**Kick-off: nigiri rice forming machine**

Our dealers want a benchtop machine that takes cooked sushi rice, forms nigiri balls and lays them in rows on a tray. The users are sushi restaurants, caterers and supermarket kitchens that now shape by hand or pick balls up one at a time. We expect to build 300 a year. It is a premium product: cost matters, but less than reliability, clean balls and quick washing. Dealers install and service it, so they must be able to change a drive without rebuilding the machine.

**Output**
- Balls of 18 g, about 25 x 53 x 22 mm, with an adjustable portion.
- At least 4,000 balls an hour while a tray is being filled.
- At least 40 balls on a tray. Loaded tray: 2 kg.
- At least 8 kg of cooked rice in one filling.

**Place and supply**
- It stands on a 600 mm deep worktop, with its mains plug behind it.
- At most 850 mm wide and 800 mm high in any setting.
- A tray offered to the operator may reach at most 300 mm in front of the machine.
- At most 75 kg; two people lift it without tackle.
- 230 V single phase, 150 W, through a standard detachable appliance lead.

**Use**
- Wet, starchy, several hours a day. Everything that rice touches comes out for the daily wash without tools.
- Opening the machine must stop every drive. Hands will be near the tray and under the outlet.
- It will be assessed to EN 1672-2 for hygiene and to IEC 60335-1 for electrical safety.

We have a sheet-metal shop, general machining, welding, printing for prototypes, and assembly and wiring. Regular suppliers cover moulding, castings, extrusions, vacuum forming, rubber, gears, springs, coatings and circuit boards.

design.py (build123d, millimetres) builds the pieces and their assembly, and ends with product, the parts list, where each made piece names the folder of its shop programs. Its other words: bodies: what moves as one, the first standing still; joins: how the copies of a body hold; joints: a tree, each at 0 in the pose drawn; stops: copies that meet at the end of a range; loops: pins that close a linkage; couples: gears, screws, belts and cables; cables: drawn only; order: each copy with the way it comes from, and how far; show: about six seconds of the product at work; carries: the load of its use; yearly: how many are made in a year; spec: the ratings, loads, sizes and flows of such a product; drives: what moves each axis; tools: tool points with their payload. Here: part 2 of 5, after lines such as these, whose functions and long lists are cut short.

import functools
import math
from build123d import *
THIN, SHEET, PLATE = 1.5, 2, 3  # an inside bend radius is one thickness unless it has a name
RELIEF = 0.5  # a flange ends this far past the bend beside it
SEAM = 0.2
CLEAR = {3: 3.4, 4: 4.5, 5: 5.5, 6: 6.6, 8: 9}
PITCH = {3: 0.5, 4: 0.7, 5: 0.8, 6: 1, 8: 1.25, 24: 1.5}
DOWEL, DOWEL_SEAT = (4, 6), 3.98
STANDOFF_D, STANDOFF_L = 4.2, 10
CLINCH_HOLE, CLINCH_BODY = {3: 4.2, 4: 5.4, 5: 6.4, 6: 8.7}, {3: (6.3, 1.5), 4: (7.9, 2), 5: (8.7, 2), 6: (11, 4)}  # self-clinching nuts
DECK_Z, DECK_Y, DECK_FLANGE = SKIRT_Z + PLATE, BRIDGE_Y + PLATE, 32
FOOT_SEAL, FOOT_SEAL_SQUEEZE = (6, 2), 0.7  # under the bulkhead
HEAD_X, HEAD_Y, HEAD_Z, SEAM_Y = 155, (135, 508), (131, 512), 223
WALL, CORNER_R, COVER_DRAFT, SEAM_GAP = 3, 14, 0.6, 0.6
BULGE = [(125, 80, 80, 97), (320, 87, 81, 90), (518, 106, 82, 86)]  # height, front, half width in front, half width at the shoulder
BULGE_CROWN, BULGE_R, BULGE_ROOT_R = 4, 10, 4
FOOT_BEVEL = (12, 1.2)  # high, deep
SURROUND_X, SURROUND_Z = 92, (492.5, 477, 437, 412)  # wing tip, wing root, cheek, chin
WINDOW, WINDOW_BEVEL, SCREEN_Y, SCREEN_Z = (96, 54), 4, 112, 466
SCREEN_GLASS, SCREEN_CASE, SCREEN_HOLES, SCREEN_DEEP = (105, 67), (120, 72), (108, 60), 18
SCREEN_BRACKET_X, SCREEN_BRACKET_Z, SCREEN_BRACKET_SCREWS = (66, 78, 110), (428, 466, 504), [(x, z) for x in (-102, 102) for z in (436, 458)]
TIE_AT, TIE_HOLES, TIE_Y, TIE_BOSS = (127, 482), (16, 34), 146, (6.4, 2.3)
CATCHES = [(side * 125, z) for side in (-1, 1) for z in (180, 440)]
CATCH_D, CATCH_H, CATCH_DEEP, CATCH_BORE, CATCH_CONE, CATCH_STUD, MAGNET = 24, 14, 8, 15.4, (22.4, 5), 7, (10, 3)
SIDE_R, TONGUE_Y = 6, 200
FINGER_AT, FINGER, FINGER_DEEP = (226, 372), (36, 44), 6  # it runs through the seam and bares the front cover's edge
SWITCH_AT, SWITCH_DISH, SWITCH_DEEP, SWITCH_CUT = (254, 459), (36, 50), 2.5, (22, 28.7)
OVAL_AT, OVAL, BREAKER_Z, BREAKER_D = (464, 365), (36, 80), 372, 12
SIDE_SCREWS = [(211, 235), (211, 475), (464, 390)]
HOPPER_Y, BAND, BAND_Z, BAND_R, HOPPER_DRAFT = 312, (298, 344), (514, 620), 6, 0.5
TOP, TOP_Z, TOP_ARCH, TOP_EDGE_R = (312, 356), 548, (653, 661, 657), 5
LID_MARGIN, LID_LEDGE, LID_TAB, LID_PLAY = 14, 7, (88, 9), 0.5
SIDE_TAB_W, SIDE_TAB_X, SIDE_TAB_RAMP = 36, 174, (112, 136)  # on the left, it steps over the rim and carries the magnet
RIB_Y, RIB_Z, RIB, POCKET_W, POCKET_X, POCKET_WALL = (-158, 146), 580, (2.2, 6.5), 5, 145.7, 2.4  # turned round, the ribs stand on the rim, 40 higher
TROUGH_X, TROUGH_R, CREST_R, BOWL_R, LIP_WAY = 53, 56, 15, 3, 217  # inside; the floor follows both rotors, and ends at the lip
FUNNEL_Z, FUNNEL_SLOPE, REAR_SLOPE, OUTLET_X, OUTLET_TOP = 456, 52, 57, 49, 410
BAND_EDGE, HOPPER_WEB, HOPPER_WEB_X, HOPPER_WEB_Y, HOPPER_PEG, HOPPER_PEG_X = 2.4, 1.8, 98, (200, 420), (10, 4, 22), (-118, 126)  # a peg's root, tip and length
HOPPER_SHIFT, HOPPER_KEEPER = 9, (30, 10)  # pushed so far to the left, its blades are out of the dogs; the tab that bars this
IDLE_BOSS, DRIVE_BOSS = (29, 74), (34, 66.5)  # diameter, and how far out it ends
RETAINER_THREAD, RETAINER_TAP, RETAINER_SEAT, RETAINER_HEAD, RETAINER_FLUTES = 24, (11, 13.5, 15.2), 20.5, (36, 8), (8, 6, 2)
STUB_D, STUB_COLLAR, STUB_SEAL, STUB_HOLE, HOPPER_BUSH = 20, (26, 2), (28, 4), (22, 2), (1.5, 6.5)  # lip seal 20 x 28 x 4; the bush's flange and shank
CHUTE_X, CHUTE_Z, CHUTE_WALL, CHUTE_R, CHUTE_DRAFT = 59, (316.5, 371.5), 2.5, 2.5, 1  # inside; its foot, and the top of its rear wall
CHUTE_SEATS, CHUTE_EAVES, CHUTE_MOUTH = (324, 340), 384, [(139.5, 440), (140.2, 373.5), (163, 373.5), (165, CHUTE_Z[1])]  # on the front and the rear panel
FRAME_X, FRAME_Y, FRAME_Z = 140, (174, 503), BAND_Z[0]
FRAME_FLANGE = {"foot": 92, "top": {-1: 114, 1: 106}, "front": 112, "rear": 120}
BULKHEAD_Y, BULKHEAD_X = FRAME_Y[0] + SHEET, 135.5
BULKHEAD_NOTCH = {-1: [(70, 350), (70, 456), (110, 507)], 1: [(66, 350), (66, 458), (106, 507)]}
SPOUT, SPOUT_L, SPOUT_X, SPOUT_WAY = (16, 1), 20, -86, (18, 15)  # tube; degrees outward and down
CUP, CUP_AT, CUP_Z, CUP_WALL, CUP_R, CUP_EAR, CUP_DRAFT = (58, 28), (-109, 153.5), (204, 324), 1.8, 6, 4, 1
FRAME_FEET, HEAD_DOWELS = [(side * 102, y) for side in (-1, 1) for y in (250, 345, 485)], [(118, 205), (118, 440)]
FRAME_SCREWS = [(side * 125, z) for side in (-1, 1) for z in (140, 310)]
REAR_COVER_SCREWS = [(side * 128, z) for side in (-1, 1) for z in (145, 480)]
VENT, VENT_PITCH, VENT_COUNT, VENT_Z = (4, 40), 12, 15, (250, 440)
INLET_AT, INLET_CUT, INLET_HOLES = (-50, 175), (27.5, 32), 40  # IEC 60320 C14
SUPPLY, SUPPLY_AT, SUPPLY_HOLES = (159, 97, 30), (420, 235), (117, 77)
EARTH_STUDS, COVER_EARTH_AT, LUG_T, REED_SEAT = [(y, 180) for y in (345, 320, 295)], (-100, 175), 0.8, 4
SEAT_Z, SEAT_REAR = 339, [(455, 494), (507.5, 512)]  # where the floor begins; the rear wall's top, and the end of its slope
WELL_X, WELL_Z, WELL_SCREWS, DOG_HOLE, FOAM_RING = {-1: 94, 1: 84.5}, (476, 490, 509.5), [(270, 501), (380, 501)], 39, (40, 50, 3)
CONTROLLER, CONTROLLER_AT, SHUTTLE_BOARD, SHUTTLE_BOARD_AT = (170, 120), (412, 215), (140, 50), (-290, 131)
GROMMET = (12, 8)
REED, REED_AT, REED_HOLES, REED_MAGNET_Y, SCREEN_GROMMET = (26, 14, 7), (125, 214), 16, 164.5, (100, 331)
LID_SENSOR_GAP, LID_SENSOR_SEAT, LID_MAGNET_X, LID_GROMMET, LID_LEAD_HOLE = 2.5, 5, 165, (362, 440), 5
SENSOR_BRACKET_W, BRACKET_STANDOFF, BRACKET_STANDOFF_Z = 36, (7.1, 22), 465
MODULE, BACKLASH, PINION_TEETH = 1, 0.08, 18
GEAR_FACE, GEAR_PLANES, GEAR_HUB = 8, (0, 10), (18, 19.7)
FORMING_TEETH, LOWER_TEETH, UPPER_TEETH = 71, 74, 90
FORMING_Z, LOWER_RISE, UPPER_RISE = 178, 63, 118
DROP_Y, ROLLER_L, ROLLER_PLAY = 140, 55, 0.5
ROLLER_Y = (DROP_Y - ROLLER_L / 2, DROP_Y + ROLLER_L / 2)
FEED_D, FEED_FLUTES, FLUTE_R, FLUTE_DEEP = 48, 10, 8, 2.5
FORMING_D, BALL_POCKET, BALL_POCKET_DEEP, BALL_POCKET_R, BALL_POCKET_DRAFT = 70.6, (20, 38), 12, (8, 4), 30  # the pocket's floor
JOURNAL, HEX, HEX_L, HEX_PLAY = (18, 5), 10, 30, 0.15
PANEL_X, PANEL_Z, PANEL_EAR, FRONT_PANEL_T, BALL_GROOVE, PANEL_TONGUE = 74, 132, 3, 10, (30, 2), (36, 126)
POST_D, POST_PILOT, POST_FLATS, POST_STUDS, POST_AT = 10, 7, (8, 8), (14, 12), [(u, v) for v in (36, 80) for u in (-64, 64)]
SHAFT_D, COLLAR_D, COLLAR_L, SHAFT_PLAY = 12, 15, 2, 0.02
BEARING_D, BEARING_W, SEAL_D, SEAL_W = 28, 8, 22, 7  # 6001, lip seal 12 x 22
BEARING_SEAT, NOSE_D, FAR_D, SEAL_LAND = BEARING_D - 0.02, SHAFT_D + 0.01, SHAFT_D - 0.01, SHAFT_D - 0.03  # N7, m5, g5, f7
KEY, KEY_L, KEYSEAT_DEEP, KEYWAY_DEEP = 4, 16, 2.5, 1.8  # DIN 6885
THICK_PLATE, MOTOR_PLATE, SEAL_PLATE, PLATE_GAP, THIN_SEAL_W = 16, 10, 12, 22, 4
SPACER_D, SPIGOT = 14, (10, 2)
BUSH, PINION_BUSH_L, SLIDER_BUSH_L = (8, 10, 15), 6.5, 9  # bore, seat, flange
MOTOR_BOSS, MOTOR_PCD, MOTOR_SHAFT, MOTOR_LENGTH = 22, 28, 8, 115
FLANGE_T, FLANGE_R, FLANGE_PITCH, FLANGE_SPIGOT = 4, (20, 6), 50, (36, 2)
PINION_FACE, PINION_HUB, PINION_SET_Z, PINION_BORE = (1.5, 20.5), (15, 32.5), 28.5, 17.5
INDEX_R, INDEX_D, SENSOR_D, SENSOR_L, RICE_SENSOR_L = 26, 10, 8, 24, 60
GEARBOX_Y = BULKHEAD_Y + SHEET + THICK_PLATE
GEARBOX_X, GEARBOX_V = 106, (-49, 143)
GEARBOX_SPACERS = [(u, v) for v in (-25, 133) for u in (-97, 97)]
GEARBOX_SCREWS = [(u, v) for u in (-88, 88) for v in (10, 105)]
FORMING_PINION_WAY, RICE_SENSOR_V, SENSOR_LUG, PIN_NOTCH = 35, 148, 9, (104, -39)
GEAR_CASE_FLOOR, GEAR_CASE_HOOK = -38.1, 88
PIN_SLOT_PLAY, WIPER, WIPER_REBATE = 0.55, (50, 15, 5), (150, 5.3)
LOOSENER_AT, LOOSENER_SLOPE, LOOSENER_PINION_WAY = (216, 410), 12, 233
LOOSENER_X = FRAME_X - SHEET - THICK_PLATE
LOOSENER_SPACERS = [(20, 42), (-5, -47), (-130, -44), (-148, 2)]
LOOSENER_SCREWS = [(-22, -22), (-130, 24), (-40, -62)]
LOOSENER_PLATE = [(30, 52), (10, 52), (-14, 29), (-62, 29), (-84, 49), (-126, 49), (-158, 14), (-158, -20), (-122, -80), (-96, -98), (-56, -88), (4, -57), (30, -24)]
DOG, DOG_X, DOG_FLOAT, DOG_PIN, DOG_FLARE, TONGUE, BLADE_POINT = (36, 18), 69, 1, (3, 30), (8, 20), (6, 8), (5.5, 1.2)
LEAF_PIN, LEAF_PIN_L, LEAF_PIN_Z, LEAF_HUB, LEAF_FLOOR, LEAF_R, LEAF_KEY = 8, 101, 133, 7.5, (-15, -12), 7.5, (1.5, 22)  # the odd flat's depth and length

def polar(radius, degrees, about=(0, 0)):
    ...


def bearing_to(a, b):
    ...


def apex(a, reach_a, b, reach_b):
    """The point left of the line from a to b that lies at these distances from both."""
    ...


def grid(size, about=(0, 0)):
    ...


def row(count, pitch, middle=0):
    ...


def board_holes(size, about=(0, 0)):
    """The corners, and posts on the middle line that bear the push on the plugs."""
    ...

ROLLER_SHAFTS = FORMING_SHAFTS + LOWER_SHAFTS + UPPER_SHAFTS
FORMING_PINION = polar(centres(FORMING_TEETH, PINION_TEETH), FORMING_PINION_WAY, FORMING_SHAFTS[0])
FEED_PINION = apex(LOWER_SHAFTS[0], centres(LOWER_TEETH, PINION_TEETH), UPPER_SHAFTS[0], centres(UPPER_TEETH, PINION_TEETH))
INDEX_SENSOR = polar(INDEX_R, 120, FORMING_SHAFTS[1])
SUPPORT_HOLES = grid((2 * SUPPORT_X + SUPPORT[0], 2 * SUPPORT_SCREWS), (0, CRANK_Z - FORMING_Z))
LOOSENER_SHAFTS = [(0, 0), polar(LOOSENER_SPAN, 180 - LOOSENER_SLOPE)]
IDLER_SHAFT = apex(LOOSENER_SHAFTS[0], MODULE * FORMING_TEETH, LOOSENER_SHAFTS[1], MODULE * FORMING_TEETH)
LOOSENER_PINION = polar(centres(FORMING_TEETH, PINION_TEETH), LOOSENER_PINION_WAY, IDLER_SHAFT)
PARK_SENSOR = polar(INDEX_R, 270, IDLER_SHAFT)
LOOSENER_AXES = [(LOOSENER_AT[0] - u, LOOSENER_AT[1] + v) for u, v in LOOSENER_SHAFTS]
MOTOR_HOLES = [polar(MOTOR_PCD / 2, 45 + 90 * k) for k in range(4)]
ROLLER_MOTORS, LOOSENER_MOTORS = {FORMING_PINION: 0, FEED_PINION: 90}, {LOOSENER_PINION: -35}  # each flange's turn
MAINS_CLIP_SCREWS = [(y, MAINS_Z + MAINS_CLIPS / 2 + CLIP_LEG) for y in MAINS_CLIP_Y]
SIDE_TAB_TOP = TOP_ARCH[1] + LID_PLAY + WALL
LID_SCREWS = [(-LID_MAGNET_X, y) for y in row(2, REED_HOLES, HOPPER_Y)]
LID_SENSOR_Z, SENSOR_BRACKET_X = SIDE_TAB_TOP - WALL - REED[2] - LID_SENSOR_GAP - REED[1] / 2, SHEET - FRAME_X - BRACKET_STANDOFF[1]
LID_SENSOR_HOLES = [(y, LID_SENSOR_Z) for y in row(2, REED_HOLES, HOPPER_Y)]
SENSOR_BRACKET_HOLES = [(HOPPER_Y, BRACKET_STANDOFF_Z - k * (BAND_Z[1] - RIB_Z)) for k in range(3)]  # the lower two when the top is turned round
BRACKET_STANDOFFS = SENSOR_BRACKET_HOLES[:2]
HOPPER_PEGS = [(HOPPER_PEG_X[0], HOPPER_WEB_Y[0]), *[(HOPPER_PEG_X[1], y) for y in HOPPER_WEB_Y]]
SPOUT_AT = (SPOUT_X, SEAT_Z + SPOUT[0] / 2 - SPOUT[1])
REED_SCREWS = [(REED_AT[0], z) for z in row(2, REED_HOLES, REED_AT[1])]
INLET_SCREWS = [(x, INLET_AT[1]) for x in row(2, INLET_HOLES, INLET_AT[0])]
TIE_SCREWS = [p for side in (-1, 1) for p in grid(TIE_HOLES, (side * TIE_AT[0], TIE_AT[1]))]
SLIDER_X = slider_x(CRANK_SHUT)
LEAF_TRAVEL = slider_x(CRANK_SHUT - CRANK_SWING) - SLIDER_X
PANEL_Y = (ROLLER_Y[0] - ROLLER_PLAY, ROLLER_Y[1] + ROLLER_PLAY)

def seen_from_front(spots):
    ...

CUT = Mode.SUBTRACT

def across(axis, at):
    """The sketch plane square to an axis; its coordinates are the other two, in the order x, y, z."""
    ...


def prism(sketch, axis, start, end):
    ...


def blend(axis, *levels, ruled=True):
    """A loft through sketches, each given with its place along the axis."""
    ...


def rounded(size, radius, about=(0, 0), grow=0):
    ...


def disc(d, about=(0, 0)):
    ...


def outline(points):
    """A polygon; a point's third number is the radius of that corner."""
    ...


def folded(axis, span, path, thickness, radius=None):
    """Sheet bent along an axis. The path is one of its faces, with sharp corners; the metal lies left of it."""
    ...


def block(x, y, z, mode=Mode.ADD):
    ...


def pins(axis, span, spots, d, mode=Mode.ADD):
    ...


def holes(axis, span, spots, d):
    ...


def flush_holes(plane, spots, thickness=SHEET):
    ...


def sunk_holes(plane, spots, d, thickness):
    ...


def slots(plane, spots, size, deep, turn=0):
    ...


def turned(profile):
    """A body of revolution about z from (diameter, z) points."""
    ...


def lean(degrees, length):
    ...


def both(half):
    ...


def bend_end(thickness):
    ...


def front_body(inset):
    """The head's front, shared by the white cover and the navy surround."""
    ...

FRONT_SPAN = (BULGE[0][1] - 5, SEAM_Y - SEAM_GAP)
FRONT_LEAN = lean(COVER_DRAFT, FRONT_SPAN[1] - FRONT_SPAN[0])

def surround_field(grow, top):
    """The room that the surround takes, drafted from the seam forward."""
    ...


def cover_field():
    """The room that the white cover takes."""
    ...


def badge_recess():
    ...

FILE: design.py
@functools.cache
def foot_bevel():
    """The bulge turns in along its foot, under a crease that follows its crown."""
    (high, deep), (_, front, cheek, _) = FOOT_BEVEL, BULGE[0]
    radius, crease = (cheek**2 + BULGE_CROWN**2) / (2 * BULGE_CROWN), HEAD_Z[0] + high
    with BuildPart() as bevel:
        block(both(cheek), (front - 5, front + 2 * BULGE_CROWN), (HEAD_Z[0] - 5, crease + 5))
        with Locations((0, front + radius, crease)):
            Cone(radius - 2 * deep, radius + 2 * deep, 4 * high, rotation=(0, 0, 90), mode=CUT)
    return bevel.part


def boss(at, span, d, bore, seat, floor):
    """A drafted tube along y that stands behind a cover's wall; its bore is straight for the length of the seat."""
    root, tip = span
    taper = 2 * lean(COVER_DRAFT, tip - root)
    profile = [(0, root), (d + taper, root), (d, tip), (bore, tip), (bore, tip - seat), (bore - 2 * lean(1, tip - seat - floor), floor), (0, floor)]
    return Location((at[0], 0, at[1]), (-90, 0, 0)) * turned(profile)


def tie_bosses(side):
    """Under the ties' lower screws, or their upper ones."""
    return [boss(at, (HEAD_Y[0] + 1, TIE_Y), *TIE_BOSS, 3, HEAD_Y[0] + WALL - RELIEF) for at in TIE_SCREWS if side * (at[1] - TIE_AT[1]) > 0]


def cover_bosses():
    """Four magnets hold the cover in its catches; a fifth closes the reed switch."""
    tips = [(at, FRAME_Y[0] - CATCH_H + CATCH_DEEP) for at in CATCHES] + [(REED_AT, REED_MAGNET_Y)]
    return tie_bosses(-1) + [boss(at, (HEAD_Y[0] + 1, tip), 14, MAGNET[0] + 0.1, MAGNET[1], HEAD_Y[0] + WALL - RELIEF) for at, tip in tips]


def make_front_cover():
    with BuildPart() as cover:
        add(front_body(0))
        add(front_body(WALL), mode=CUT)
        add(cover_field(), mode=Mode.INTERSECT)
        add([badge_recess(), foot_bevel()], mode=CUT)
        add(cover_bosses())
    return cover.part


def window_funnel(grow, start, end):
    slope = WINDOW_BEVEL / 12
    return blend("Y", *[(y, rounded((WINDOW[0] + 2 * slope * (SCREEN_Y - y), WINDOW[1] + 2 * slope * (SCREEN_Y - y)), 1.5, (0, SCREEN_Z), grow)) for y in (start, end)])


@functools.cache
def surround_room():
    """What is hollow behind the surround: all but its wall, its brim, the window's frame and the bosses."""
    gap_x, gap_y = BAND[0] / 2 + 2, HOPPER_Y - BAND[1] / 2 - 1.5
    opening = outline([(-gap_x + 1, gap_y, 8), (gap_x - 1, gap_y, 8), (gap_x, SEAM_Y + 8), (-gap_x, SEAM_Y + 8)])
    with BuildPart() as room:
        add(front_body(WALL))
        add(prism(outline([(FRONT_SPAN[0], HEAD_Z[1] - WALL - FRONT_LEAN), (FRONT_SPAN[1] + 10, HEAD_Z[1] - WALL + RELIEF), (FRONT_SPAN[1] + 10, HEAD_Z[1] + 10), (FRONT_SPAN[0], HEAD_Z[1] + 10)]), "X", *both(HEAD_X + 5)), mode=CUT)
        add(prism(opening, "Z", SURROUND_Z[0] + 12, HEAD_Z[1] + 2))
        add(window_funnel(2.4, FRONT_SPAN[0], SCREEN_Y), mode=CUT)
        add(tie_bosses(1), mode=CUT)
    return room.part


@functools.cache
def surround_body():
    with BuildPart() as body:
        add(front_body(0))
        add(surround_field(0, HEAD_Z[1]), mode=Mode.INTERSECT)
    return body.part


def make_surround():
    with BuildPart() as surround:
        add(surround_body())
        add(surround_room(), mode=CUT)
        add(window_funnel(0, FRONT_SPAN[0], SCREEN_Y + 1), mode=CUT)
    return surround.part


def make_cover_tie():
    with BuildPart() as tie:
        add(prism(rounded(TIE_HOLES, 1, grow=5), "Z", 0, SHEET))
        holes("Z", (0, SHEET), grid(TIE_HOLES), CLEAR[3])
    return tie.part


def make_screen_bracket():
    (upper, leg, foot), (low, shoulder, top) = SCREEN_BRACKET_X, SCREEN_BRACKET_Z
    back = SCREEN_Y + SCREEN_DEEP + THIN
    web, leg = (back - THIN, back), leg - THIN
    with BuildPart() as bracket:
        add(folded("Z", (low, shoulder), [(-foot, BULKHEAD_Y), (-leg, BULKHEAD_Y), (-leg, back), (leg, back), (leg, BULKHEAD_Y), (foot, BULKHEAD_Y)][::-1], THIN))
        block(both(upper), web, (low, top))
        holes("Y", web, grid(SCREEN_HOLES, (0, SCREEN_Z)), CLEAR[3])
        holes("Y", (BULKHEAD_Y - THIN, BULKHEAD_Y), SCREEN_BRACKET_SCREWS, CLEAR[4])
    return bracket.part


def dishes(side):
    """Recesses of a side cover: middle, size, corner radius, depth."""
    finger, oval = (FINGER_AT, FINGER, 10, FINGER_DEEP), (OVAL_AT, OVAL, 17, HEAD_X - FRAME_X - WALL)
    return [finger, oval, (SWITCH_AT, SWITCH_DISH, 14, SWITCH_DEEP)] if side > 0 else [finger, oval]


def side_outline(grow):
    (low, top), front, rear = HEAD_Z, SEAM_Y, HEAD_Y[1]
    return outline([(front - grow, low - grow, 4 + grow), (rear + grow, low - grow, SIDE_R + grow), (rear + grow, top + grow, SIDE_R + grow), (front - grow, top + grow, 4 + grow)])


@functools.cache
def side_body(side, inset):
    """A side cover as a solid, drawn as the right one; with the wall as inset, the room behind it."""
    face = HEAD_X - inset
    with BuildPart() as body:
        with BuildSketch(across("X", FRAME_X)):
            add(side_outline(-inset))
        extrude(amount=face - FRAME_X, taper=1)
        if not inset:
            fillet(body.faces().sort_by(Axis.X)[-1].edges(), 2)
        for at, size, radius, deep in dishes(side):
            grow = 0.7 * inset
            add(blend("X", (face - deep, rounded(size, radius, at, grow - lean(20, deep))), (face, rounded(size, radius, at, grow))), mode=CUT)
    return body.part


def side_tongue():
    """The step that lies on the frame under the front cover."""
    low, top = HEAD_Z[0] + 10, HEAD_Z[1] - 24
    return prism(outline([(TONGUE_Y, low, 4), (SEAM_Y + 1, low), (SEAM_Y + 1, top), (TONGUE_Y, top, 4)]), "X", FRAME_X, FRAME_X + WALL)


def side_openings(side):
    span = (FRAME_X, HEAD_X - SWITCH_DEEP + RELIEF)
    openings = [prism(disc(CLEAR[4], at), "X", FRAME_X, FRAME_X + WALL) for at in SIDE_SCREWS]
    if side > 0:
        openings += [prism(rounded(SWITCH_CUT, 0.3, SWITCH_AT), "X", span[1] - WALL - RELIEF, span[1]), prism(disc(BREAKER_D, (OVAL_AT[0], BREAKER_Z)), "X", FRAME_X, FRAME_X + WALL)]
    else:
        passages = [(BRACKET_STANDOFF[0] + 1, at) for at in BRACKET_STANDOFFS] + [(LID_LEAD_HOLE, LID_GROMMET)]
        openings += [prism(disc(d, at), "X", HEAD_X - WALL, HEAD_X) for d, at in passages]
    return openings


def side_cover(side):
    with BuildPart() as cover:
        add(side_body(side, 0))
        add(side_tongue())
        add(side_body(side, WALL), mode=CUT)
        add(side_openings(side), mode=CUT)
    return cover.part


def make_right_cover():
    return side_cover(1)


def make_left_cover():
    with BuildPart() as cover:
        add(mirror(side_cover(-1), Plane.YZ, mode=Mode.PRIVATE))
    return cover.part


def make_rear_cover():
    back, sheet = FRAME_Y[1] + SHEET, (FRAME_Y[1], FRAME_Y[1] + SHEET)
    with BuildPart() as cover:
        block(both(FRAME_X - SHEET - RELIEF), sheet, (DECK_Z + 1, HEAD_Z[1] - 3.5))  # it ends under the hopper seat's eave
        with BuildSketch(across("Y", back)):
            with Locations(*[(x, z) for x in row(VENT_COUNT, VENT_PITCH) for z in VENT_Z]):
                SlotOverall(VENT[1], VENT[0], rotation=90)
            with Locations(INLET_AT):
                RectangleRounded(*INLET_CUT, 1)
        extrude(amount=SHEET, mode=CUT)
        holes("Y", sheet, REAR_COVER_SCREWS, CLEAR[4])
        holes("Y", sheet, INLET_SCREWS, CLINCH_HOLE[3])
        holes("Y", sheet, [COVER_EARTH_AT], 4)
    return cover.part


def make_sensor_bracket():
    """It holds the lid sensor beside the hopper's top, halfway along the lid, so that the magnet leaves it as soon as the front is lifted."""
    low, top, sheet = SENSOR_BRACKET_HOLES[-1][1] - 10, LID_SENSOR_Z + REED[1] / 2, (SENSOR_BRACKET_X - PLATE, SENSOR_BRACKET_X)
    with BuildPart() as bracket:
        add(prism(rounded((SENSOR_BRACKET_W, top - low), 5, (HOPPER_Y, (low + top) / 2)), "X", *sheet))
        holes("X", sheet, SENSOR_BRACKET_HOLES, CLEAR[4])
        holes("X", sheet, LID_SENSOR_HOLES, 3)
    return bracket.part


# Head: hopper

def band_plan(z, inset):
    return z, rounded(BAND, BAND_R, (0, HOPPER_Y), lean(HOPPER_DRAFT, z - BAND_Z[0]) - inset)


LIP = polar(TROUGH_R + WALL, LIP_WAY, LOOSENER_AXES[0])
BOWL_Z = (LOOSENER_AT[1] - TROUGH_R - 2 * WALL, BAND_Z[1] + 20)


def bowl_side(inset):
    """From the outlet over the lip, round both rotors and up the rear wall."""
    r, (near, far), top = TROUGH_R + WALL - inset, LOOSENER_AXES, BOWL_Z[1]
    crest = apex(far, TROUGH_R + CREST_R, near, TROUGH_R + CREST_R)
    lip, foot = polar(r, LIP_WAY, near), polar(r, REAR_SLOPE - 90, far)
    hollow = [polar(r, bearing_to(axis, crest), axis) for axis in (near, far)]
    front = [(HOPPER_Y - BAND[1] / 2 + inset - lean(HOPPER_DRAFT, z - BAND_Z[0]), z) for z in (top, LIP[1])]
    with BuildSketch() as side:
        with BuildLine():
            Polyline(foot, (foot[0] + lean(90 - REAR_SLOPE, top - foot[1]), top), *front, LIP, *[lip] * bool(inset))
            RadiusArc(lip, hollow[0], -r)
            RadiusArc(*hollow, TROUGH_R + CREST_R - r)
            RadiusArc(hollow[1], foot, -r)
        make_face()
    return side.sketch


def trough_x(z):
    return TROUGH_X + lean(HOPPER_DRAFT, z - BOWL_Z[0])


def bowl_front(inset):
    grow, (low, top) = WALL - inset, BOWL_Z
    knee = (trough_x(FUNNEL_Z) + grow, FUNNEL_Z - lean(45 - FUNNEL_SLOPE / 2, grow))
    half = [(knee[0] - lean(HOPPER_DRAFT, knee[1] - low), low), (*knee, 10 + inset), (knee[0] + lean(90 - FUNNEL_SLOPE, top - knee[1]), top)]
    return outline(half + [(-x, *rest) for x, *rest in half[::-1]])


@functools.cache
def hopper_body(inset):
    """Trough, funnel and the band above them as a solid; with the wall as inset, the room for the rice."""
    with BuildPart() as body:
        add(prism(bowl_side(inset), "X", *both(BAND[0])))
        add(prism(bowl_front(inset), "Y", 0, 2 * HOPPER_Y), mode=Mode.INTERSECT)
        corners = [edge for edge in body.edges() if edge.bounding_box().size.Z > WALL and abs(edge.center().X) > OUTLET_X]
        fillet(corners + body.edges().filter_by(lambda edge: edge.geom_type == GeomType.ELLIPSE and edge not in corners), BOWL_R + WALL - inset)
        add(blend("Z", band_plan(BOWL_Z[0], inset), band_plan(BAND_Z[1], inset)), mode=Mode.INTERSECT)
    return body.part


def hopper_outlet():
    """The window in the front wall, through which the front rotor sweeps the rice over the lip."""
    x, front = OUTLET_X, HOPPER_Y - BAND[1] / 2
    return prism(outline([(-x - 1, LIP[1]), (x + 1, LIP[1]), (x, OUTLET_TOP, 6), (-x, OUTLET_TOP, 6)]), "Y", front, front + 2 * WALL)


def rib_pockets(wall=0):
    """The top's ribs sink into these. They are open outward and upward only; with a wall, the bosses that shut them off from the rice."""
    top, reach = BAND_Z[1], TOP[0] / 2 - POCKET_X
    levels = [(RIB_Z - 30, wall + 1.2), (top, wall + 0.4)] if wall else [(RIB_Z, 0), (top, 0.4)]
    return [blend("Z", *[(z, rounded((2 * reach, POCKET_W), 1, (x, HOPPER_Y + y), grow)) for z, grow in levels]) for x in both(TOP[0] / 2) for y in RIB_Y]


@functools.cache
def hopper_room():
    with BuildPart() as room:
        add(hopper_body(WALL))
        add(rib_pockets(POCKET_WALL), mode=CUT)
    return room.part


def idle_bore(tapped):
    """Thread, run-out and the O-ring's seat, inward from the boss's face."""
    (tap, hole, seat), core = RETAINER_TAP, RETAINER_THREAD - PITCH[RETAINER_THREAD]
    mouth = [(RETAINER_THREAD, 0), (RETAINER_THREAD, -tap), (core, -tap)] if tapped else [(core, 0)]
    return [*mouth, (core, -hole), (RETAINER_SEAT, -seat), (RETAINER_SEAT, OUTLET_X - IDLE_BOSS[1])]


SEAL_FLOOR = TROUGH_X + 0.5 + STUB_HOLE[1]


def drive_bore():
    d, floor = STUB_SEAL[0], SEAL_FLOOR - DRIVE_BOSS[1]
    return [(d + 1, 0), (d, -0.5), (d, floor), (STUB_HOLE[0], floor), (STUB_HOLE[0], OUTLET_X - DRIVE_BOSS[1])]


def hopper_bosses(side, tapped=True):
    """The bosses on one side and their bores: the left ones take the retainers, the right ones a seal and a bush each."""
    (d, x), bore = (IDLE_BOSS, idle_bore(tapped)) if side < 0 else (DRIVE_BOSS, drive_bore())
    places, root = [Plane((side * x, y, z), (0, 1, 0), (side, 0, 0)).location for y, z in LOOSENER_AXES], OUTLET_X - x
    profiles = [(d, 0), (d + 2 * lean(HOPPER_DRAFT, -root), root)], bore
    return [[place * turned([(0, 0), *profile, (0, root)]) for place in places] for profile in profiles]


def hopper_webs():
    """They tie the band to the funnel and stand on the frame. Three end in crossed pegs, which lead the hopper onto its drive.
    A keeper on the left hangs inside the surround's wing, so that the hopper can leave its drive only while the front cover is off."""
    (root, tip, long), (wide, hang), seat = HOPPER_PEG, HOPPER_KEEPER, BAND_Z[0]
    outer, thin = BAND[0] / 2 - BAND_EDGE / 2, HOPPER_WEB - 2 * lean(HOPPER_DRAFT, long)

    def blade(about, size):
        return blend("Z", *[(z, rounded(size, 0.5, about, lean(HOPPER_DRAFT, z - seat))) for z in (seat, RIB_Z)])

    def hanging(about, length, end, start):
        return blend("Z", (seat - length, rounded(end, 0.5, about)), (seat, rounded(start, 0.5, about)))

    webs = [blade((side * (HOPPER_WEB_X + outer) / 2, y), (outer - HOPPER_WEB_X, HOPPER_WEB)) for y in HOPPER_WEB_Y for side in (-1, 1)]
    for at in HOPPER_PEGS:
        webs += [blade(at, (HOPPER_WEB, root)), *[hanging(at, long, (tip, thin)[::way], (root, HOPPER_WEB)[::way]) for way in (1, -1)]]
    return [*webs, hanging((-outer, HOPPER_WEB_Y[0]), hang, (HOPPER_WEB, wide - 2), (BAND_EDGE - SEAM, wide))]


@functools.cache
def hopper_blank():
    """The outside, without the bosses; the band hangs round the funnel as a skirt."""
    low = BAND_Z[0]
    with BuildPart() as blank:
        add(blend("Z", band_plan(low, 0), band_plan(BAND_Z[1], 0)))
        add(blend("Z", band_plan(low, BAND_EDGE), band_plan(RIB_Z, BAND_EDGE + 2 * lean(HOPPER_DRAFT, RIB_Z - low))), mode=CUT)
        add(hopper_body(0))
        add(hopper_webs())
        add(hopper_outlet(), mode=CUT)
    return blank.part


def make_hopper():
    (left, left_bores), (right, right_bores) = hopper_bosses(-1), hopper_bosses(1)
    with BuildPart() as hopper:
        add(hopper_blank())
        add(left + right)
        add(hopper_room(), mode=CUT)
        add(left_bores + right_bores + rib_pockets(), mode=CUT)
    return hopper.part


ARCH = Edge.make_three_point_arc(*[(HOPPER_Y + y, z) for y, z in zip((-TOP[1] / 2, 20, TOP[1] / 2), TOP_ARCH)])


def under_arch(drop):
    """All that lies under the hopper's arched top, lowered by drop."""
    with BuildSketch() as side:
        with Locations(ARCH.arc_center):
            Circle(ARCH.radius - drop)
        with Locations((HOPPER_Y, TOP_Z + 60)):
            Rectangle(TOP[1] + 100, 140, mode=Mode.INTERSECT)
    return prism(side.sketch, "X", *both(SIDE_TAB_X + 20))


def arched(sketch, drop, low=TOP_Z, taper=0):
    with BuildPart() as body:
        with BuildSketch(Plane.XY.offset(low)):
            add(sketch)
        extrude(amount=TOP_ARCH[1] + 5 - low, taper=taper)
        add(under_arch(drop), mode=Mode.INTERSECT)
    return body.part


def lid_outline(grow):
    return rounded((TOP[0] - 2 * LID_MARGIN, TOP[1] - 2 * LID_MARGIN), CORNER_R, (0, HOPPER_Y), grow)


def tab_outline(grow):
    """The front tab is the grip; the rear one fills the other notch"""
    return rounded((LID_TAB[0], TOP[1] + 2 * LID_TAB[1]), 6, (0, HOPPER_Y), grow)


@functools.cache
def top_body():
    """The hopper's top as a solid, with the lid's rebate and the notches for its tabs."""
    with BuildPart() as body:
        add(arched(rounded(TOP, CORNER_R, (0, HOPPER_Y)), 0, taper=1))
        fillet(body.faces().sort_by(Axis.Z)[-1].edges(), TOP_EDGE_R)
        with BuildPart(mode=CUT):
            add(prism(lid_outline(0), "Z", RIB_Z, TOP_ARCH[1] + 5))
            add(prism(tab_outline(LID_PLAY), "Z", RIB_Z, TOP_ARCH[1] + 5))
            add(under_arch(WALL), mode=CUT)
    return body.part


@functools.cache
def top_room():
    """The room under the hopper's top, and its filling mouth."""
    ledge, inside = 2 * WALL - RELIEF, TOP[0] / 2 - WALL
    with BuildPart() as room:
        add(arched(rounded(TOP, CORNER_R, (0, HOPPER_Y), -WALL), WALL, taper=1))
        with BuildPart(mode=CUT):
            add(prism(lid_outline(WALL - RELIEF), "Z", RIB_Z, TOP_ARCH[1] + 5))
            add(prism(tab_outline(WALL), "Z", RIB_Z, TOP_ARCH[1] + 5))
            add(under_arch(ledge), mode=CUT)
        add(arched(lid_outline(-LID_LEDGE), 1, low=BAND_Z[1]))
        for x, y in [(x, HOPPER_Y + y) for x in both(inside) for y in RIB_Y]:
            add(blend("Z", *[(z, rounded((2 * RIB[1], RIB[0] - 0.8), 0.4, (x, y), lean(0.5, z - RIB_Z))) for z in (RIB_Z, TOP_ARCH[1])]), mode=CUT)
    return room.part


def make_hopper_top():
    with BuildPart() as top:
        add(top_body())
        add(top_room(), mode=CUT)
    return top.part


def side_tab(inset):
    """It rises from the lid and reaches over the rim, as a solid; with the wall as inset, the room under it."""
    (start, knee), top, low = SIDE_TAB_RAMP, SIDE_TAB_TOP - inset, TOP_ARCH[0] - 10
    with BuildPart() as tab:
        add(prism(outline([(-start, low), (-start, top - 2 * WALL), (-knee, top, 20), (-SIDE_TAB_X - 5, top), (-SIDE_TAB_X - 5, low)]), "Y", *row(2, 2 * SIDE_TAB_W, HOPPER_Y)))
        add(prism(rounded((2 * SIDE_TAB_X, SIDE_TAB_W), 5, (0, HOPPER_Y)), "Z", low, top), mode=Mode.INTERSECT)
    return tab.part


@functools.cache
def lid_blank():
    with BuildSketch() as plan:
        add(lid_outline(-LID_PLAY))
        add(tab_outline(0))
    with BuildPart() as blank:
        add(arched(plan.sketch, 0, low=TOP_ARCH[0] - 10))
        add(side_tab(0))
    return blank.part


def make_lid():
    with BuildPart() as lid:
        add(lid_blank())
        add([under_arch(WALL), side_tab(WALL)], mode=CUT)
        flush_holes(across("Z", SIDE_TAB_TOP), LID_SCREWS, WALL)
    return lid.part

@functools.cache
def chute_body(inset):
    """A hood over the whole length of the rollers, which widens toward them; with the wall as inset, its room."""
    low, top, grow = CHUTE_Z[0], CHUTE_MOUTH[0][1], CHUTE_WALL - inset
    front, rear = (y + side * lean(CHUTE_DRAFT, seat - low) for y, side, seat in zip(PANEL_Y, (-1, 1), CHUTE_SEATS))
    eaves, rise = (front - CHUTE_WALL, CHUTE_EAVES - math.sqrt(2) * inset), top - CHUTE_EAVES + 5
    with BuildPart() as body:
        add(blend("Z", *[(z, rounded((2 * CHUTE_X, rear - front), CHUTE_R, (0, (front + rear) / 2), grow - lean(CHUTE_DRAFT, z - low))) for z in (low, top)]))
        add(prism(outline([eaves, (eaves[0] + rise, eaves[1] + rise), (eaves[0], eaves[1] + rise)]), "X", *both(PANEL_X)), mode=CUT)
    return body.part


def chute_mouth():
    """Where the hopper's outlet stands over it, free to slide sideways."""
    return prism(outline([*CHUTE_MOUTH, (BULKHEAD_Y, CHUTE_Z[1]), (BULKHEAD_Y, CHUTE_MOUTH[0][1])]), "X", *both(PANEL_X))


def chute_steps():
    """It stands on both panels, and its sides reach down between them to the upper rollers."""
    low = CHUTE_Z[0]
    return [prism(outline([(y - side * lean(CHUTE_DRAFT, seat - low), low), (y, seat), (y + side * 8, seat), (y + side * 8, low)]), "X", *both(PANEL_X)) for y, side, seat in zip(ROLLER_Y, (-1, 1), CHUTE_SEATS)]


def make_chute():
    with BuildPart() as chute:
        add(chute_body(0))
        add(chute_body(CHUTE_WALL), mode=CUT)
        add([chute_mouth(), *chute_steps()], mode=CUT)
    return chute.part


# Head: frame

def frame_side(side):
    """Drawn as the right one."""
    inner, front, rear = FRAME_X - SHEET, (FRAME_Y[0], BULKHEAD_Y), (FRAME_Y[1] - SHEET, FRAME_Y[1])
    y, low = (FRAME_Y[0] + bend_end(SHEET), FRAME_Y[1] - bend_end(SHEET)), DECK_Z + bend_end(SHEET)
    with BuildPart() as frame:
        add(folded("Y", y, [(FRAME_FLANGE["foot"], DECK_Z), (FRAME_X, DECK_Z), (FRAME_X, HEAD_Z[1] - 5)], SHEET))
        add(folded("Y", y, [(FRAME_X, HEAD_Z[1] - 10), (FRAME_X, FRAME_Z), (FRAME_FLANGE["top"][side], FRAME_Z)], SHEET))
        add(folded("Z", (low, HEAD_Z[1] - 5), [(FRAME_FLANGE["front"], FRAME_Y[0]), (FRAME_X, FRAME_Y[0]), (FRAME_X, FRAME_Y[1]), (FRAME_FLANGE["rear"], FRAME_Y[1])], SHEET))
        holes("Z", (DECK_Z, DECK_Z + SHEET), [p for p in FRAME_FEET if p[0] > 0], CLINCH_HOLE[6])
        holes("Y", front, FRAME_SCREWS[2:], CLEAR[4])
        holes("Y", front, CATCHES[2:], CLEAR[5])
        holes("Y", rear, REAR_COVER_SCREWS[2:], CLINCH_HOLE[4])
        holes("X", (inner, FRAME_X), SIDE_SCREWS, CLINCH_HOLE[4])
        holes("X", (inner, FRAME_X), WELL_SCREWS, CLEAR[4])
    return frame.part


def peg_slot(at, play):
    """A peg stands in its right end; the hopper is pushed to the other to free it from its drive."""
    d = HOPPER_PEG[0] + 0.4
    add(prism(rounded((d + HOPPER_SHIFT, d + 2 * play), 2, (at[0] - HOPPER_SHIFT / 2, at[1])), "Z", FRAME_Z - SHEET, FRAME_Z), mode=CUT)


def make_right_frame():
    sheet = (FRAME_X - SHEET, FRAME_X)
    with BuildPart() as frame:
        add(frame_side(1))
        holes("X", sheet, [(LOOSENER_AT[0] - u, LOOSENER_AT[1] + v) for u, v in LOOSENER_SCREWS], CLEAR[5])
        holes("X", sheet, board_holes(CONTROLLER, CONTROLLER_AT), STANDOFF_D)
        holes("X", sheet, [(OVAL_AT[0], BREAKER_Z)], BREAKER_D + 6)
        add(prism(rounded(SWITCH_CUT, 1, SWITCH_AT, 3), "X", *sheet), mode=CUT)
        holes("Y", (FRAME_Y[0], BULKHEAD_Y), REED_SCREWS, CLEAR[3])
        holes("Y", (FRAME_Y[0], BULKHEAD_Y), [REED_AT], 7)
        holes("X", sheet, MAINS_CLIP_SCREWS, CLINCH_HOLE[4])
        for at, play in zip(HOPPER_PEGS[1:], (0, 2)):
            peg_slot(at, play)
        (near, far), d = HEAD_DOWELS, DOWEL[0] + 0.2
        holes("Z", (DECK_Z, DECK_Z + SHEET), [near], d)
        slots(Plane.XY.offset(DECK_Z), [far], (d + 4, d), SHEET, 90)
    return frame.part


def make_left_frame():
    sheet = (-FRAME_X, SHEET - FRAME_X)
    with BuildPart() as frame:
        add(mirror(frame_side(-1), Plane.YZ, mode=Mode.PRIVATE))
        holes("X", sheet, grid(SUPPLY_HOLES[::-1], SUPPLY_AT), CLEAR[3])
        holes("X", sheet, EARTH_STUDS, 4)
        holes("X", sheet, BRACKET_STANDOFFS, BRACKET_STANDOFF[0])
        holes("X", sheet, [LID_GROMMET], GROMMET[0])
        peg_slot(HOPPER_PEGS[0], 0)
        peg_slot((HOPPER_PEGS[0][0] + HOPPER_SHIFT, HOPPER_PEGS[0][1]), 0)  # it runs out through the flange's edge
    return frame.part


def make_bulkhead():
    """It stands on the foot seal. The leaves' pins pass it in two slots, which lie above a sill and inside the deck's upstand."""
    sheet, top, foot, toe = (BULKHEAD_Y, BULKHEAD_Y + SHEET), HEAD_Z[1] - 5, DECK_Z + FOOT_SEAL[1] - FOOT_SEAL_SQUEEZE, DECK_Z + 2 * SHEET
    pin_room = (LEAF_PIN + LEAF_TRAVEL, 2 * LEAF_PIN / math.sqrt(3))

    def half(side):
        low, *others = BULKHEAD_NOTCH[side]
        points = [(FRAME_X - SEAM, foot), (FRAME_X - SEAM, toe), (BULKHEAD_X, toe), (BULKHEAD_X, top), *others[::-1], (*low, 4)]
        return [(side * x, *rest) for x, *rest in points]

    with BuildPart() as wall:
        add(prism(outline(half(1) + half(-1)[::-1]), "Y", *sheet))
        for x in both(SLIDER_X + LEAF_TRAVEL / 2):
            add(prism(rounded(pin_room, 2, (x, LEAF_PIN_Z), PIN_SLOT_PLAY), "Y", *sheet), mode=CUT)
        holes("Y", sheet, seen_from_front(ROLLER_SHAFTS), SHAFT_D + 4)
        holes("Y", sheet, seen_from_front([(0, RICE_SENSOR_V)]), SENSOR_D + 1)
        holes("Y", sheet, seen_from_front(GEARBOX_SCREWS), CLEAR[5])
        holes("Y", sheet, seen_from_front(POST_AT), CLEAR[6])
        holes("Y", sheet, [SCREEN_GROMMET], GROMMET[0])
        holes("Y", sheet, [REED_AT], 7)
        holes("Y", sheet, FRAME_SCREWS + SCREEN_BRACKET_SCREWS, CLINCH_HOLE[4])
        holes("Y", sheet, CATCHES, CLINCH_HOLE[5])
        holes("Y", sheet, REED_SCREWS, CLINCH_HOLE[3])
        holes("Y", sheet, [SPOUT_AT], SPOUT[0] - 2 * SPOUT[1])
    return wall.part


SPOUT_AXIS = Vector(-lean(SPOUT_WAY[0], 1), -1, -lean(SPOUT_WAY[1], 1)).normalized()
SPOUT_MITRE = round(SPOUT_AXIS.get_angle(Vector(0, -1, 0)), 2)


def make_drain_spout():
    """It is welded on the bulkhead, level with the well's lowest edge, and ends over the drain cup."""
    d, wall = SPOUT
    with BuildPart() as spout:
        add(make_ring(d - 2 * wall, d, -d, SPOUT_L))
        split(bisect_by=Plane.XY.rotated((0, -SPOUT_MITRE, 0)))
    return spout.part


def make_cup_hanger():
    """A fork that is welded to the bulkhead; its outer prong reaches past the frame's flange."""
    (x, y), top, span = CUP_AT, CUP_Z[1] - CUP_WALL, CUP[0] / 2 + CUP_EAR + 1
    step, back, tips = 2 - FRAME_FLANGE["front"], FRAME_Y[0] - SEAM, y - CUP[1] / 4
    with BuildPart() as hanger:
        add(prism(outline([(x + span, tips, 2), (x + span, BULKHEAD_Y), (step, BULKHEAD_Y), (step, back), (x - span, back, 2), (x - span, tips, 2)]), "Z", top - PLATE, top))
        add(prism(rounded((CUP[0], 2 * CUP[1]), CUP_R, (x, y - CUP[1] / 2), 0.3), "Z", top - PLATE, top), mode=CUT)
    return hanger.part


@functools.cache
def cup_body(inset):
    """With the wall as inset, its room."""
    low, top = CUP_Z
    with BuildPart() as body:
        with BuildSketch(Plane.XY.offset(top)):
            add(rounded(CUP, CUP_R, CUP_AT, -inset))
        extrude(amount=top - low - inset, dir=(0, 0, -1), taper=CUP_DRAFT)
        fillet(body.faces().sort_by(Axis.Z)[0].edges(), CUP_WALL + 1 - inset)
        if not inset:
            add(prism(rounded((CUP[0] + 2 * CUP_EAR, CUP[1] / 2), 2, CUP_AT), "Z", top - CUP_WALL, top))
    return body.part


def make_drain_cup():
    """It hangs by its ears behind the front cover, and is emptied with each wash."""
    with BuildPart() as cup:
        add(cup_body(0))
        add(cup_body(CUP_WALL), mode=CUT)
    return cup.part


WELL_FRONT = BULKHEAD_Y + SHEET
WELL_CORNER = (SEAT_REAR[0][0], SEAT_Z + lean(LOOSENER_SLOPE, SEAT_REAR[0][0] - WELL_FRONT))


def make_hopper_seat():
    """Floor and back of the well. Welded to its walls and the bulkhead, it shuts the gears and all wiring off from hands and water."""
    span = [side * (x + THIN) for side, x in WELL_X.items()]
    with BuildPart() as seat:
        add(folded("X", span, [SEAT_REAR[0], WELL_CORNER, (WELL_FRONT, SEAT_Z)], THIN))
        block(span, (WELL_CORNER[0], WELL_CORNER[0] + THIN), (WELL_Z[0], SEAT_REAR[0][1]), CUT)
        add(folded("X", both(FRAME_X - SHEET - SEAM), [*SEAT_REAR[::-1], (WELL_CORNER[0], WELL_Z[0] - 5)], THIN))
    return seat.part


def well_wall(x):
    """Drawn as the right one; it steps out over the loosener's gearbox and the mains switch."""
    (knee, shoulder, top), inner, rear = WELL_Z, FRAME_X - SHEET - THIN, FRAME_Y[1] - bend_end(SHEET)
    room = [(WELL_FRONT, SEAT_Z), (*WELL_CORNER, THIN), *SEAT_REAR, (WELL_FRONT, SEAT_REAR[1][1])]
    with BuildPart() as wall:
        add(folded("Y", (WELL_FRONT, rear), [(inner, top), (inner, shoulder), (x, knee), (x, SEAT_Z)], THIN))
        add(prism(outline(room), "X", x, FRAME_X), mode=Mode.INTERSECT)
        holes("X", (inner, FRAME_X), WELL_SCREWS, CLINCH_HOLE[4])
    return wall.part


def make_right_well_wall():
    with BuildPart() as wall:
        add(well_wall(WELL_X[1]))
        holes("X", (WELL_X[1], WELL_X[1] + THIN), LOOSENER_AXES, DOG_HOLE)
    return wall.part


def make_left_well_wall():
    """It leaves the shaft retainers room for the hopper's shift."""
    with BuildPart() as wall:
        add(mirror(well_wall(WELL_X[-1]), Plane.YZ, mode=Mode.PRIVATE))
    return wall.part


def stud_profile(d, start, length):
    """An outside thread that leaves a shoulder at start, with its relief and its chamfered tip."""
    way, core, relief = math.copysign(1, length), round(d - 1.5 * PITCH[d], 1), 2
    return [(core, start), (core, start + way * relief), (d, start + way * relief), (d, start + length - way * PITCH[d] * 0.7), (d - 1.4 * PITCH[d], start + length), (0, start + length)]


def catch_cup():
    mouth, cone = CATCH_CONE
    return [(mouth, CATCH_H), (CATCH_BORE, CATCH_H - cone), (CATCH_BORE, CATCH_H - CATCH_DEEP)]


def make_cover_catch():
    """A magnetic cup whose cone finds one boss of the front cover from 4 aside."""
    floor = CATCH_H - CATCH_DEEP
    with BuildPart() as catch:
        add(turned([(0, floor), *catch_cup()[::-1], (CATCH_D, CATCH_H), (CATCH_D, 0), *stud_profile(5, 0, -CATCH_STUD)]))
        holes("X", both(CATCH_D), [(0, floor / 2)], 3)
    return catch.part


# Gearboxes. In both, z runs from the thick plate's inner face toward the motors.

def gearbox_outline(lug=False):
    """The lug holds the rice sensor between the upper gears, above their mesh."""
    x, (low, top), notch, crown = GEARBOX_X, GEARBOX_V, PIN_NOTCH[0] / 2, RICE_SENSOR_V + SENSOR_LUG
    over = [(3 * SENSOR_LUG, top, 6), (SENSOR_LUG, crown, 6), (-SENSOR_LUG, crown, 6), (-3 * SENSOR_LUG, top, 6)] * lug
    return [(-x, low, 6), (-notch, low, 2), (-notch, PIN_NOTCH[1], 6), (notch, PIN_NOTCH[1], 6), (notch, low, 2), (x, low, 6), (x, top, 6), *over, (-x, top, 6)]


def loosener_outline():
    return [(*p, 8) for p in LOOSENER_PLATE]


def seats(z, way, spots, d, deep):
    """Bored seats with a lead-in; way is the direction in which they go into the plate."""
    seat = turned([(0, 0), (d + 1, 0), (d, way * 0.5), (d, way * deep), (0, way * deep)])
    with Locations(*[(*p, z) for p in spots]):
        add(seat, mode=CUT)


def thick_plate(shape, shafts, pinions, spacers, screws):
    through = (-THICK_PLATE, 0)
    with BuildPart() as plate:
        add(prism(outline(shape), "Z", *through))
        seats(0, -1, shafts, BEARING_SEAT, BEARING_W)
        holes("Z", through, shafts, SEAL_D)
        seats(0, -1, pinions, BUSH[1], PINION_BUSH_L + 1)
        seats(0, -1, spacers, SPIGOT[0], SPIGOT[1] + 0.5)
        holes("Z", through, spacers + screws, 5)
    return plate.part


def flange_holes(motors):
    return [polar(end * FLANGE_PITCH / 2, turn, spot) for spot, turn in motors.items() for end in (-1, 1)]


def motor_plate(shape, thick, shafts, motors, spacers, sensor):
    through = (0, thick)
    with BuildPart() as plate:
        add(prism(outline(shape), "Z", *through))
        seats(0, 1, shafts, BEARING_SEAT, BEARING_W)
        holes("Z", through, shafts, SEAL_D)
        seats(thick, -1, motors, FLANGE_SPIGOT[0], thick)
        holes("Z", through, flange_holes(motors), 4)
        seats(0, 1, spacers, SPIGOT[0], SPIGOT[1] + 0.5)
        holes("Z", through, spacers, CLEAR[5])
        holes("Z", through, [sensor], SENSOR_D)
    return plate.part


def flange_outline():
    """Lines that touch the middle and both ears."""
    (middle, ear), half = FLANGE_R, FLANGE_PITCH / 2
    sine = (middle - ear) / half
    x, y = half + ear / sine, middle / math.sqrt(1 - sine**2)
    return outline([(x, 0, ear), (0, y, middle), (-x, 0, ear), (0, -y, middle)])


def make_motor_flange():
    """Motor, flange and pinion come off as one, by two screws, while the gearbox stays shut and timed."""
    d, deep = FLANGE_SPIGOT
    with BuildPart() as flange:
        add(prism(flange_outline(), "Z", 0, FLANGE_T))
        pins("Z", (-deep, 0), [(0, 0)], d - 0.04)
        holes("Z", (-deep, FLANGE_T), [(0, 0)], MOTOR_BOSS + 0.1)
        holes("Z", (-deep, FLANGE_T), MOTOR_HOLES, CLEAR[3])
        holes("Z", (0, FLANGE_T), flange_holes({(0, 0): 0}), CLEAR[4])
    return flange.part


def wiper_rebate():
    """The wipers slide in it, against the bulkhead."""
    top = LEAF_PIN_Z - FORMING_Z + WIPER[1] / 2 + 1
    return rounded((WIPER_REBATE[0], 2 * WIPER[1]), 7.5, (0, top - WIPER[1]))


def make_gear_case():
    """A band between the plates, round the four spacers: it keeps the grease in, and the well's floor is its roof."""
    (u, low), (_, high), r = GEARBOX_SPACERS[1], GEARBOX_SPACERS[3], SPACER_D / 2 + 0.1
    knee = low - lean(22.5, r)
    half = [(GEAR_CASE_HOOK, high + r), (u + r, high + r), (u + r, knee), (u + r - knee + GEAR_CASE_FLOOR, GEAR_CASE_FLOOR)]
    return folded("Z", (0.1, PLATE_GAP - 0.1), half + [(-a, b) for a, b in half[::-1]], THIN)


def make_roller_bearing_plate():
    with BuildPart() as plate:
        add(thick_plate(gearbox_outline(True), ROLLER_SHAFTS, [FORMING_PINION, FEED_PINION], GEARBOX_SPACERS, GEARBOX_SCREWS))
        seats(-THICK_PLATE, 1, ROLLER_SHAFTS, SEAL_D, SEAL_W)
        add(prism(wiper_rebate(), "Z", -THICK_PLATE, WIPER_REBATE[1] - THICK_PLATE), mode=CUT)
        holes("Z", (-THICK_PLATE, 0), POST_AT, 6)
        holes("Z", (-THICK_PLATE, 0), [(0, RICE_SENSOR_V)], SENSOR_D)
    return plate.part


def make_roller_motor_plate():
    with BuildPart() as plate:
        add(motor_plate(gearbox_outline(), MOTOR_PLATE, ROLLER_SHAFTS, ROLLER_MOTORS, GEARBOX_SPACERS, INDEX_SENSOR))
        holes("Z", (0, MOTOR_PLATE), SUPPORT_HOLES, 4)
    return plate.part


def make_loosener_bearing_plate():
    return thick_plate(loosener_outline(), [*LOOSENER_SHAFTS, IDLER_SHAFT], [LOOSENER_PINION], LOOSENER_SPACERS, LOOSENER_SCREWS)


def make_loosener_motor_plate():
    with BuildPart() as plate:
        add(motor_plate(loosener_outline(), SEAL_PLATE, [*LOOSENER_SHAFTS, IDLER_SHAFT], LOOSENER_MOTORS, LOOSENER_SPACERS, PARK_SENSOR))
        seats(SEAL_PLATE, -1, LOOSENER_SHAFTS, SEAL_D, THIN_SEAL_W)
        sunk_holes(across("Z", SEAL_PLATE), LOOSENER_SPACERS, 5, SEAL_PLATE)
    return plate.part


def spacer_profile():
    d, (spigot, deep) = SPACER_D, SPIGOT
    end = [(spigot - 0.62, -deep), (spigot - 0.02, 0.3 - deep), (spigot - 0.02, 0), (d, 0)]
    return [*end, *[(a, PLATE_GAP - z) for a, z in end[::-1]]]


def make_gearbox_spacer():
    return turned([(CLEAR[5], -SPIGOT[1]), *spacer_profile(), (CLEAR[5], PLATE_GAP + SPIGOT[1])])


def shaft_profile(nose):
    """Collar, gear seat and sliding journal. The nose is a press fit only where the near bearing sits."""
    d, end, tip = FAR_D, PLATE_GAP + BEARING_W, NOSE_D if nose == BEARING_W else SEAL_LAND
    land = [(SEAL_LAND, -BEARING_W), (NOSE_D, -BEARING_W)] * (nose > BEARING_W)
    return [(0, -nose), (tip - 2, -nose), (tip, 1 - nose), *land, (NOSE_D, 0), (COLLAR_D, 0), (COLLAR_D, COLLAR_L), (d, COLLAR_L), (d, end - 0.5), (d - 1, end), (0, end)]


KEY_Z = (COLLAR_L + PLATE_GAP) / 2


def keyed_shaft(nose):
    with BuildPart() as shaft:
        add(turned(shaft_profile(nose)))
        with BuildSketch(Plane.YZ.offset(SHAFT_D / 2)):
            with Locations((0, KEY_Z)):
                SlotOverall(KEY_L, KEY, rotation=90)
        extrude(amount=-KEYSEAT_DEEP, mode=CUT)
    return shaft.part


HEX_ROOT = GEARBOX_Y - ROLLER_Y[1]
TONGUE_ROOT = LOOSENER_X - PLATE_GAP - DOG_X - DOG[1]


def hexagon(flats, turn=0):
    return [polar(flats / math.sqrt(3), turn + 60 * k) for k in range(6)]


def make_roller_shaft():
    with BuildPart() as shaft:
        add(keyed_shaft(HEX_ROOT + HEX_L))
        with BuildSketch(Plane.XY.offset(-HEX_ROOT)):
            Circle(SHAFT_D)
            add(outline(hexagon(HEX)), mode=CUT)
        extrude(amount=-HEX_L, mode=CUT)
    return shaft.part


def make_drive_shaft():
    with BuildPart() as shaft:
        add(keyed_shaft(TONGUE_ROOT + TONGUE[1]))
        for side in (-1, 1):
            block(both(SHAFT_D), (side * TONGUE[0] / 2, side * SHAFT_D), (-TONGUE_ROOT - TONGUE[1], -TONGUE_ROOT), CUT)
        holes("X", both(SHAFT_D), [(0, -TONGUE_ROOT - TONGUE[1] / 2)], DOG_PIN[0] + 0.2)
    return shaft.part


def dog_slot():
    """Parallel in the middle, and flared toward both mouths."""
    (straight, flare), half, far = DOG_FLARE, TONGUE[0] / 2 + 0.15, DOG[0] / 2 + 4
    mouth = half + lean(flare, far - straight)
    side = [(mouth, -far, 3), (half, -straight), (half, straight), (mouth, far, 3)]
    return outline(side + [(-x, -y, *rest) for x, y, *rest in side])


def dog_pocket():
    wide = TONGUE[0] + 0.1
    return rounded((math.ceil(math.sqrt(SHAFT_D**2 - TONGUE[0] ** 2) + wide + 2 * DOG_FLOAT), wide), 2.8)


def dog_profile():
    d, long = DOG
    return [(0, 0), (d - 3, 0), (d, 1.5), (d, long), (0, long)]


def make_drive_dog():
    """An Oldham disc: it floats on its pin along the drive shaft's tongue."""
    d, long = DOG
    with BuildPart() as dog:
        add(turned(dog_profile()))
        add(prism(dog_slot(), "Z", 0, TONGUE[1]), mode=CUT)
        add(prism(dog_pocket(), "Z", long - TONGUE[1] - SEAM, long), mode=CUT)
        holes("X", both(d), [(0, long - TONGUE[1] / 2)], DOG_PIN[0] - 0.02)
    return dog.part


def make_idler_shaft():
    return keyed_shaft(BEARING_W)


def toothed(teeth):
    """An involute wheel of 20 degrees with a tooth on +x."""
    pitch, alpha = MODULE * teeth / 2, math.radians(20)
    base, tip, root = pitch * math.cos(alpha), pitch + MODULE, pitch - 1.25 * MODULE

    def half(r):
        roll = math.acos(min(base / r, 1))
        return math.degrees((math.pi * MODULE / 2 - BACKLASH) / (2 * pitch) + math.tan(alpha) - alpha - math.tan(roll) + roll)

    start = max(base, root)
    flank, edges = (start, (start + tip) / 2, tip), []
    for at in (360 * k / teeth for k in range(teeth)):
        edges += [Edge.make_three_point_arc(*[polar(r, at + side * half(r)) for r in flank]) for side in (-1, 1)]
        edges += [Edge.make_three_point_arc(*[polar(tip, at + side * half(tip)) for side in (-1, 0, 1)])]
        edges += [Edge.make_three_point_arc(*[polar(root, at + a) for a in (half(start), 180 / teeth, 360 / teeth - half(start))])]
        if start > root:
            edges += [Edge.make_line(polar(root, at + side * half(start)), polar(start, at + side * half(start))) for side in (-1, 1)]
    face = Face(Wire.combine(edges)[0])
    return face if face.normal_at().Z > 0 else -face


GEARS = {"Forming gear": (FORMING_TEETH, GEAR_PLANES[1], 6), "Loosener gear": (FORMING_TEETH, GEAR_PLANES[0], 2),
         "Lower gear": (LOWER_TEETH, GEAR_PLANES[0], 0), "Upper gear": (UPPER_TEETH, GEAR_PLANES[1], 0)}  # teeth, where they begin, holes for a sensor


def index_marks(count):
    return [polar(INDEX_R, 360 * k / count) for k in range(count)]


def gear(teeth, start, marks):
    """Its hub lies between the shaft's collar and the far bearing, with 0.3 of end float."""
    face, (hub, long) = (start, start + GEAR_FACE), GEAR_HUB
    with BuildPart() as wheel:
        add(prism(toothed(teeth), "Z", *face))
        pins("Z", (0, long), [(0, 0)], hub)
        holes("Z", (0, long), [(0, 0)], SHAFT_D + SHAFT_PLAY)
        block((0, SHAFT_D / 2 + KEYWAY_DEEP), both(KEY / 2), (0, long), CUT)
        if marks:
            holes("Z", face, index_marks(marks), INDEX_D)
    return wheel.part


def make_forming_gear():
    return gear(*GEARS["Forming gear"])


def make_loosener_gear():
    return gear(*GEARS["Loosener gear"])


def make_lower_gear():
    return gear(*GEARS["Lower gear"])


def make_upper_gear():
    return gear(*GEARS["Upper gear"])


def pinion_profile(blank):
    journal, (hub, end) = BUSH[0] - 0.05, PINION_HUB
    return [(0, 1 - PINION_BUSH_L), (journal - 1, 1 - PINION_BUSH_L), (journal, 1.5 - PINION_BUSH_L), (journal, PINION_FACE[0]), (blank, PINION_FACE[0]), (blank, PINION_FACE[1]), (hub, PINION_FACE[1]), (hub, end), (0, end)]


def make_drive_pinion():
    end = PINION_HUB[1]
    with BuildPart() as pinion:
        add(turned(pinion_profile(PINION_HUB[0] - 1)))
        add(prism(toothed(PINION_TEETH), "Z", *PINION_FACE))
        holes("Z", (end - PINION_BORE, end), [(0, 0)], MOTOR_SHAFT + SHAFT_PLAY)
        holes("X", (0, PINION_HUB[0]), [(0, PINION_SET_Z)], 4)
    return pinion.part


# Food parts

def roller_profile(d):
    journal, long = JOURNAL
    return [(0, 0), (d, 0), (d, ROLLER_L), (journal, ROLLER_L), (journal, ROLLER_L + long - 0.5), (journal - 1, ROLLER_L + long), (0, ROLLER_L + long)]


def roller(d):
    """The hexagon takes the shaft from z = 0; the journal runs in the front panel."""
    with BuildPart() as blank:
        add(turned(roller_profile(d)))
        add(prism(outline(hexagon(HEX + HEX_PLAY)), "Z", 0, HEX_L), mode=CUT)
        holes("Z", (HEX_L, ROLLER_L + JOURNAL[1]), [(0, 0)], SHAFT_D)
    return blank.part


def flute_centres():
    return [polar(FEED_D / 2 - FLUTE_DEEP + FLUTE_R, 360 * k / FEED_FLUTES) for k in range(FEED_FLUTES)]


def make_feed_roller():
    with BuildPart() as wheel:
        add(roller(FEED_D))
        holes("Z", (0, ROLLER_L), flute_centres(), 2 * FLUTE_R)
    return wheel.part


def make_forming_roller():
    """Cups with steep draft, parted by ridges 6 wide. At the index stop their lower lips stand 30 apart, round a ball of 24."""
    with BuildPart() as pocket:
        with BuildSketch(across("X", FORMING_D / 2 - BALL_POCKET_DEEP)):
            add(rounded(BALL_POCKET, BALL_POCKET_R[0], (0, ROLLER_L / 2)))
        extrude(amount=BALL_POCKET_DEEP + RELIEF, taper=-BALL_POCKET_DRAFT)
        fillet(pocket.faces().sort_by(Axis.X)[0].edges(), BALL_POCKET_R[1])
    with BuildPart() as wheel:
        add(roller(FORMING_D))
        with PolarLocations(0, 6, 30):
            add(pocket.part, mode=CUT)
    return wheel.part
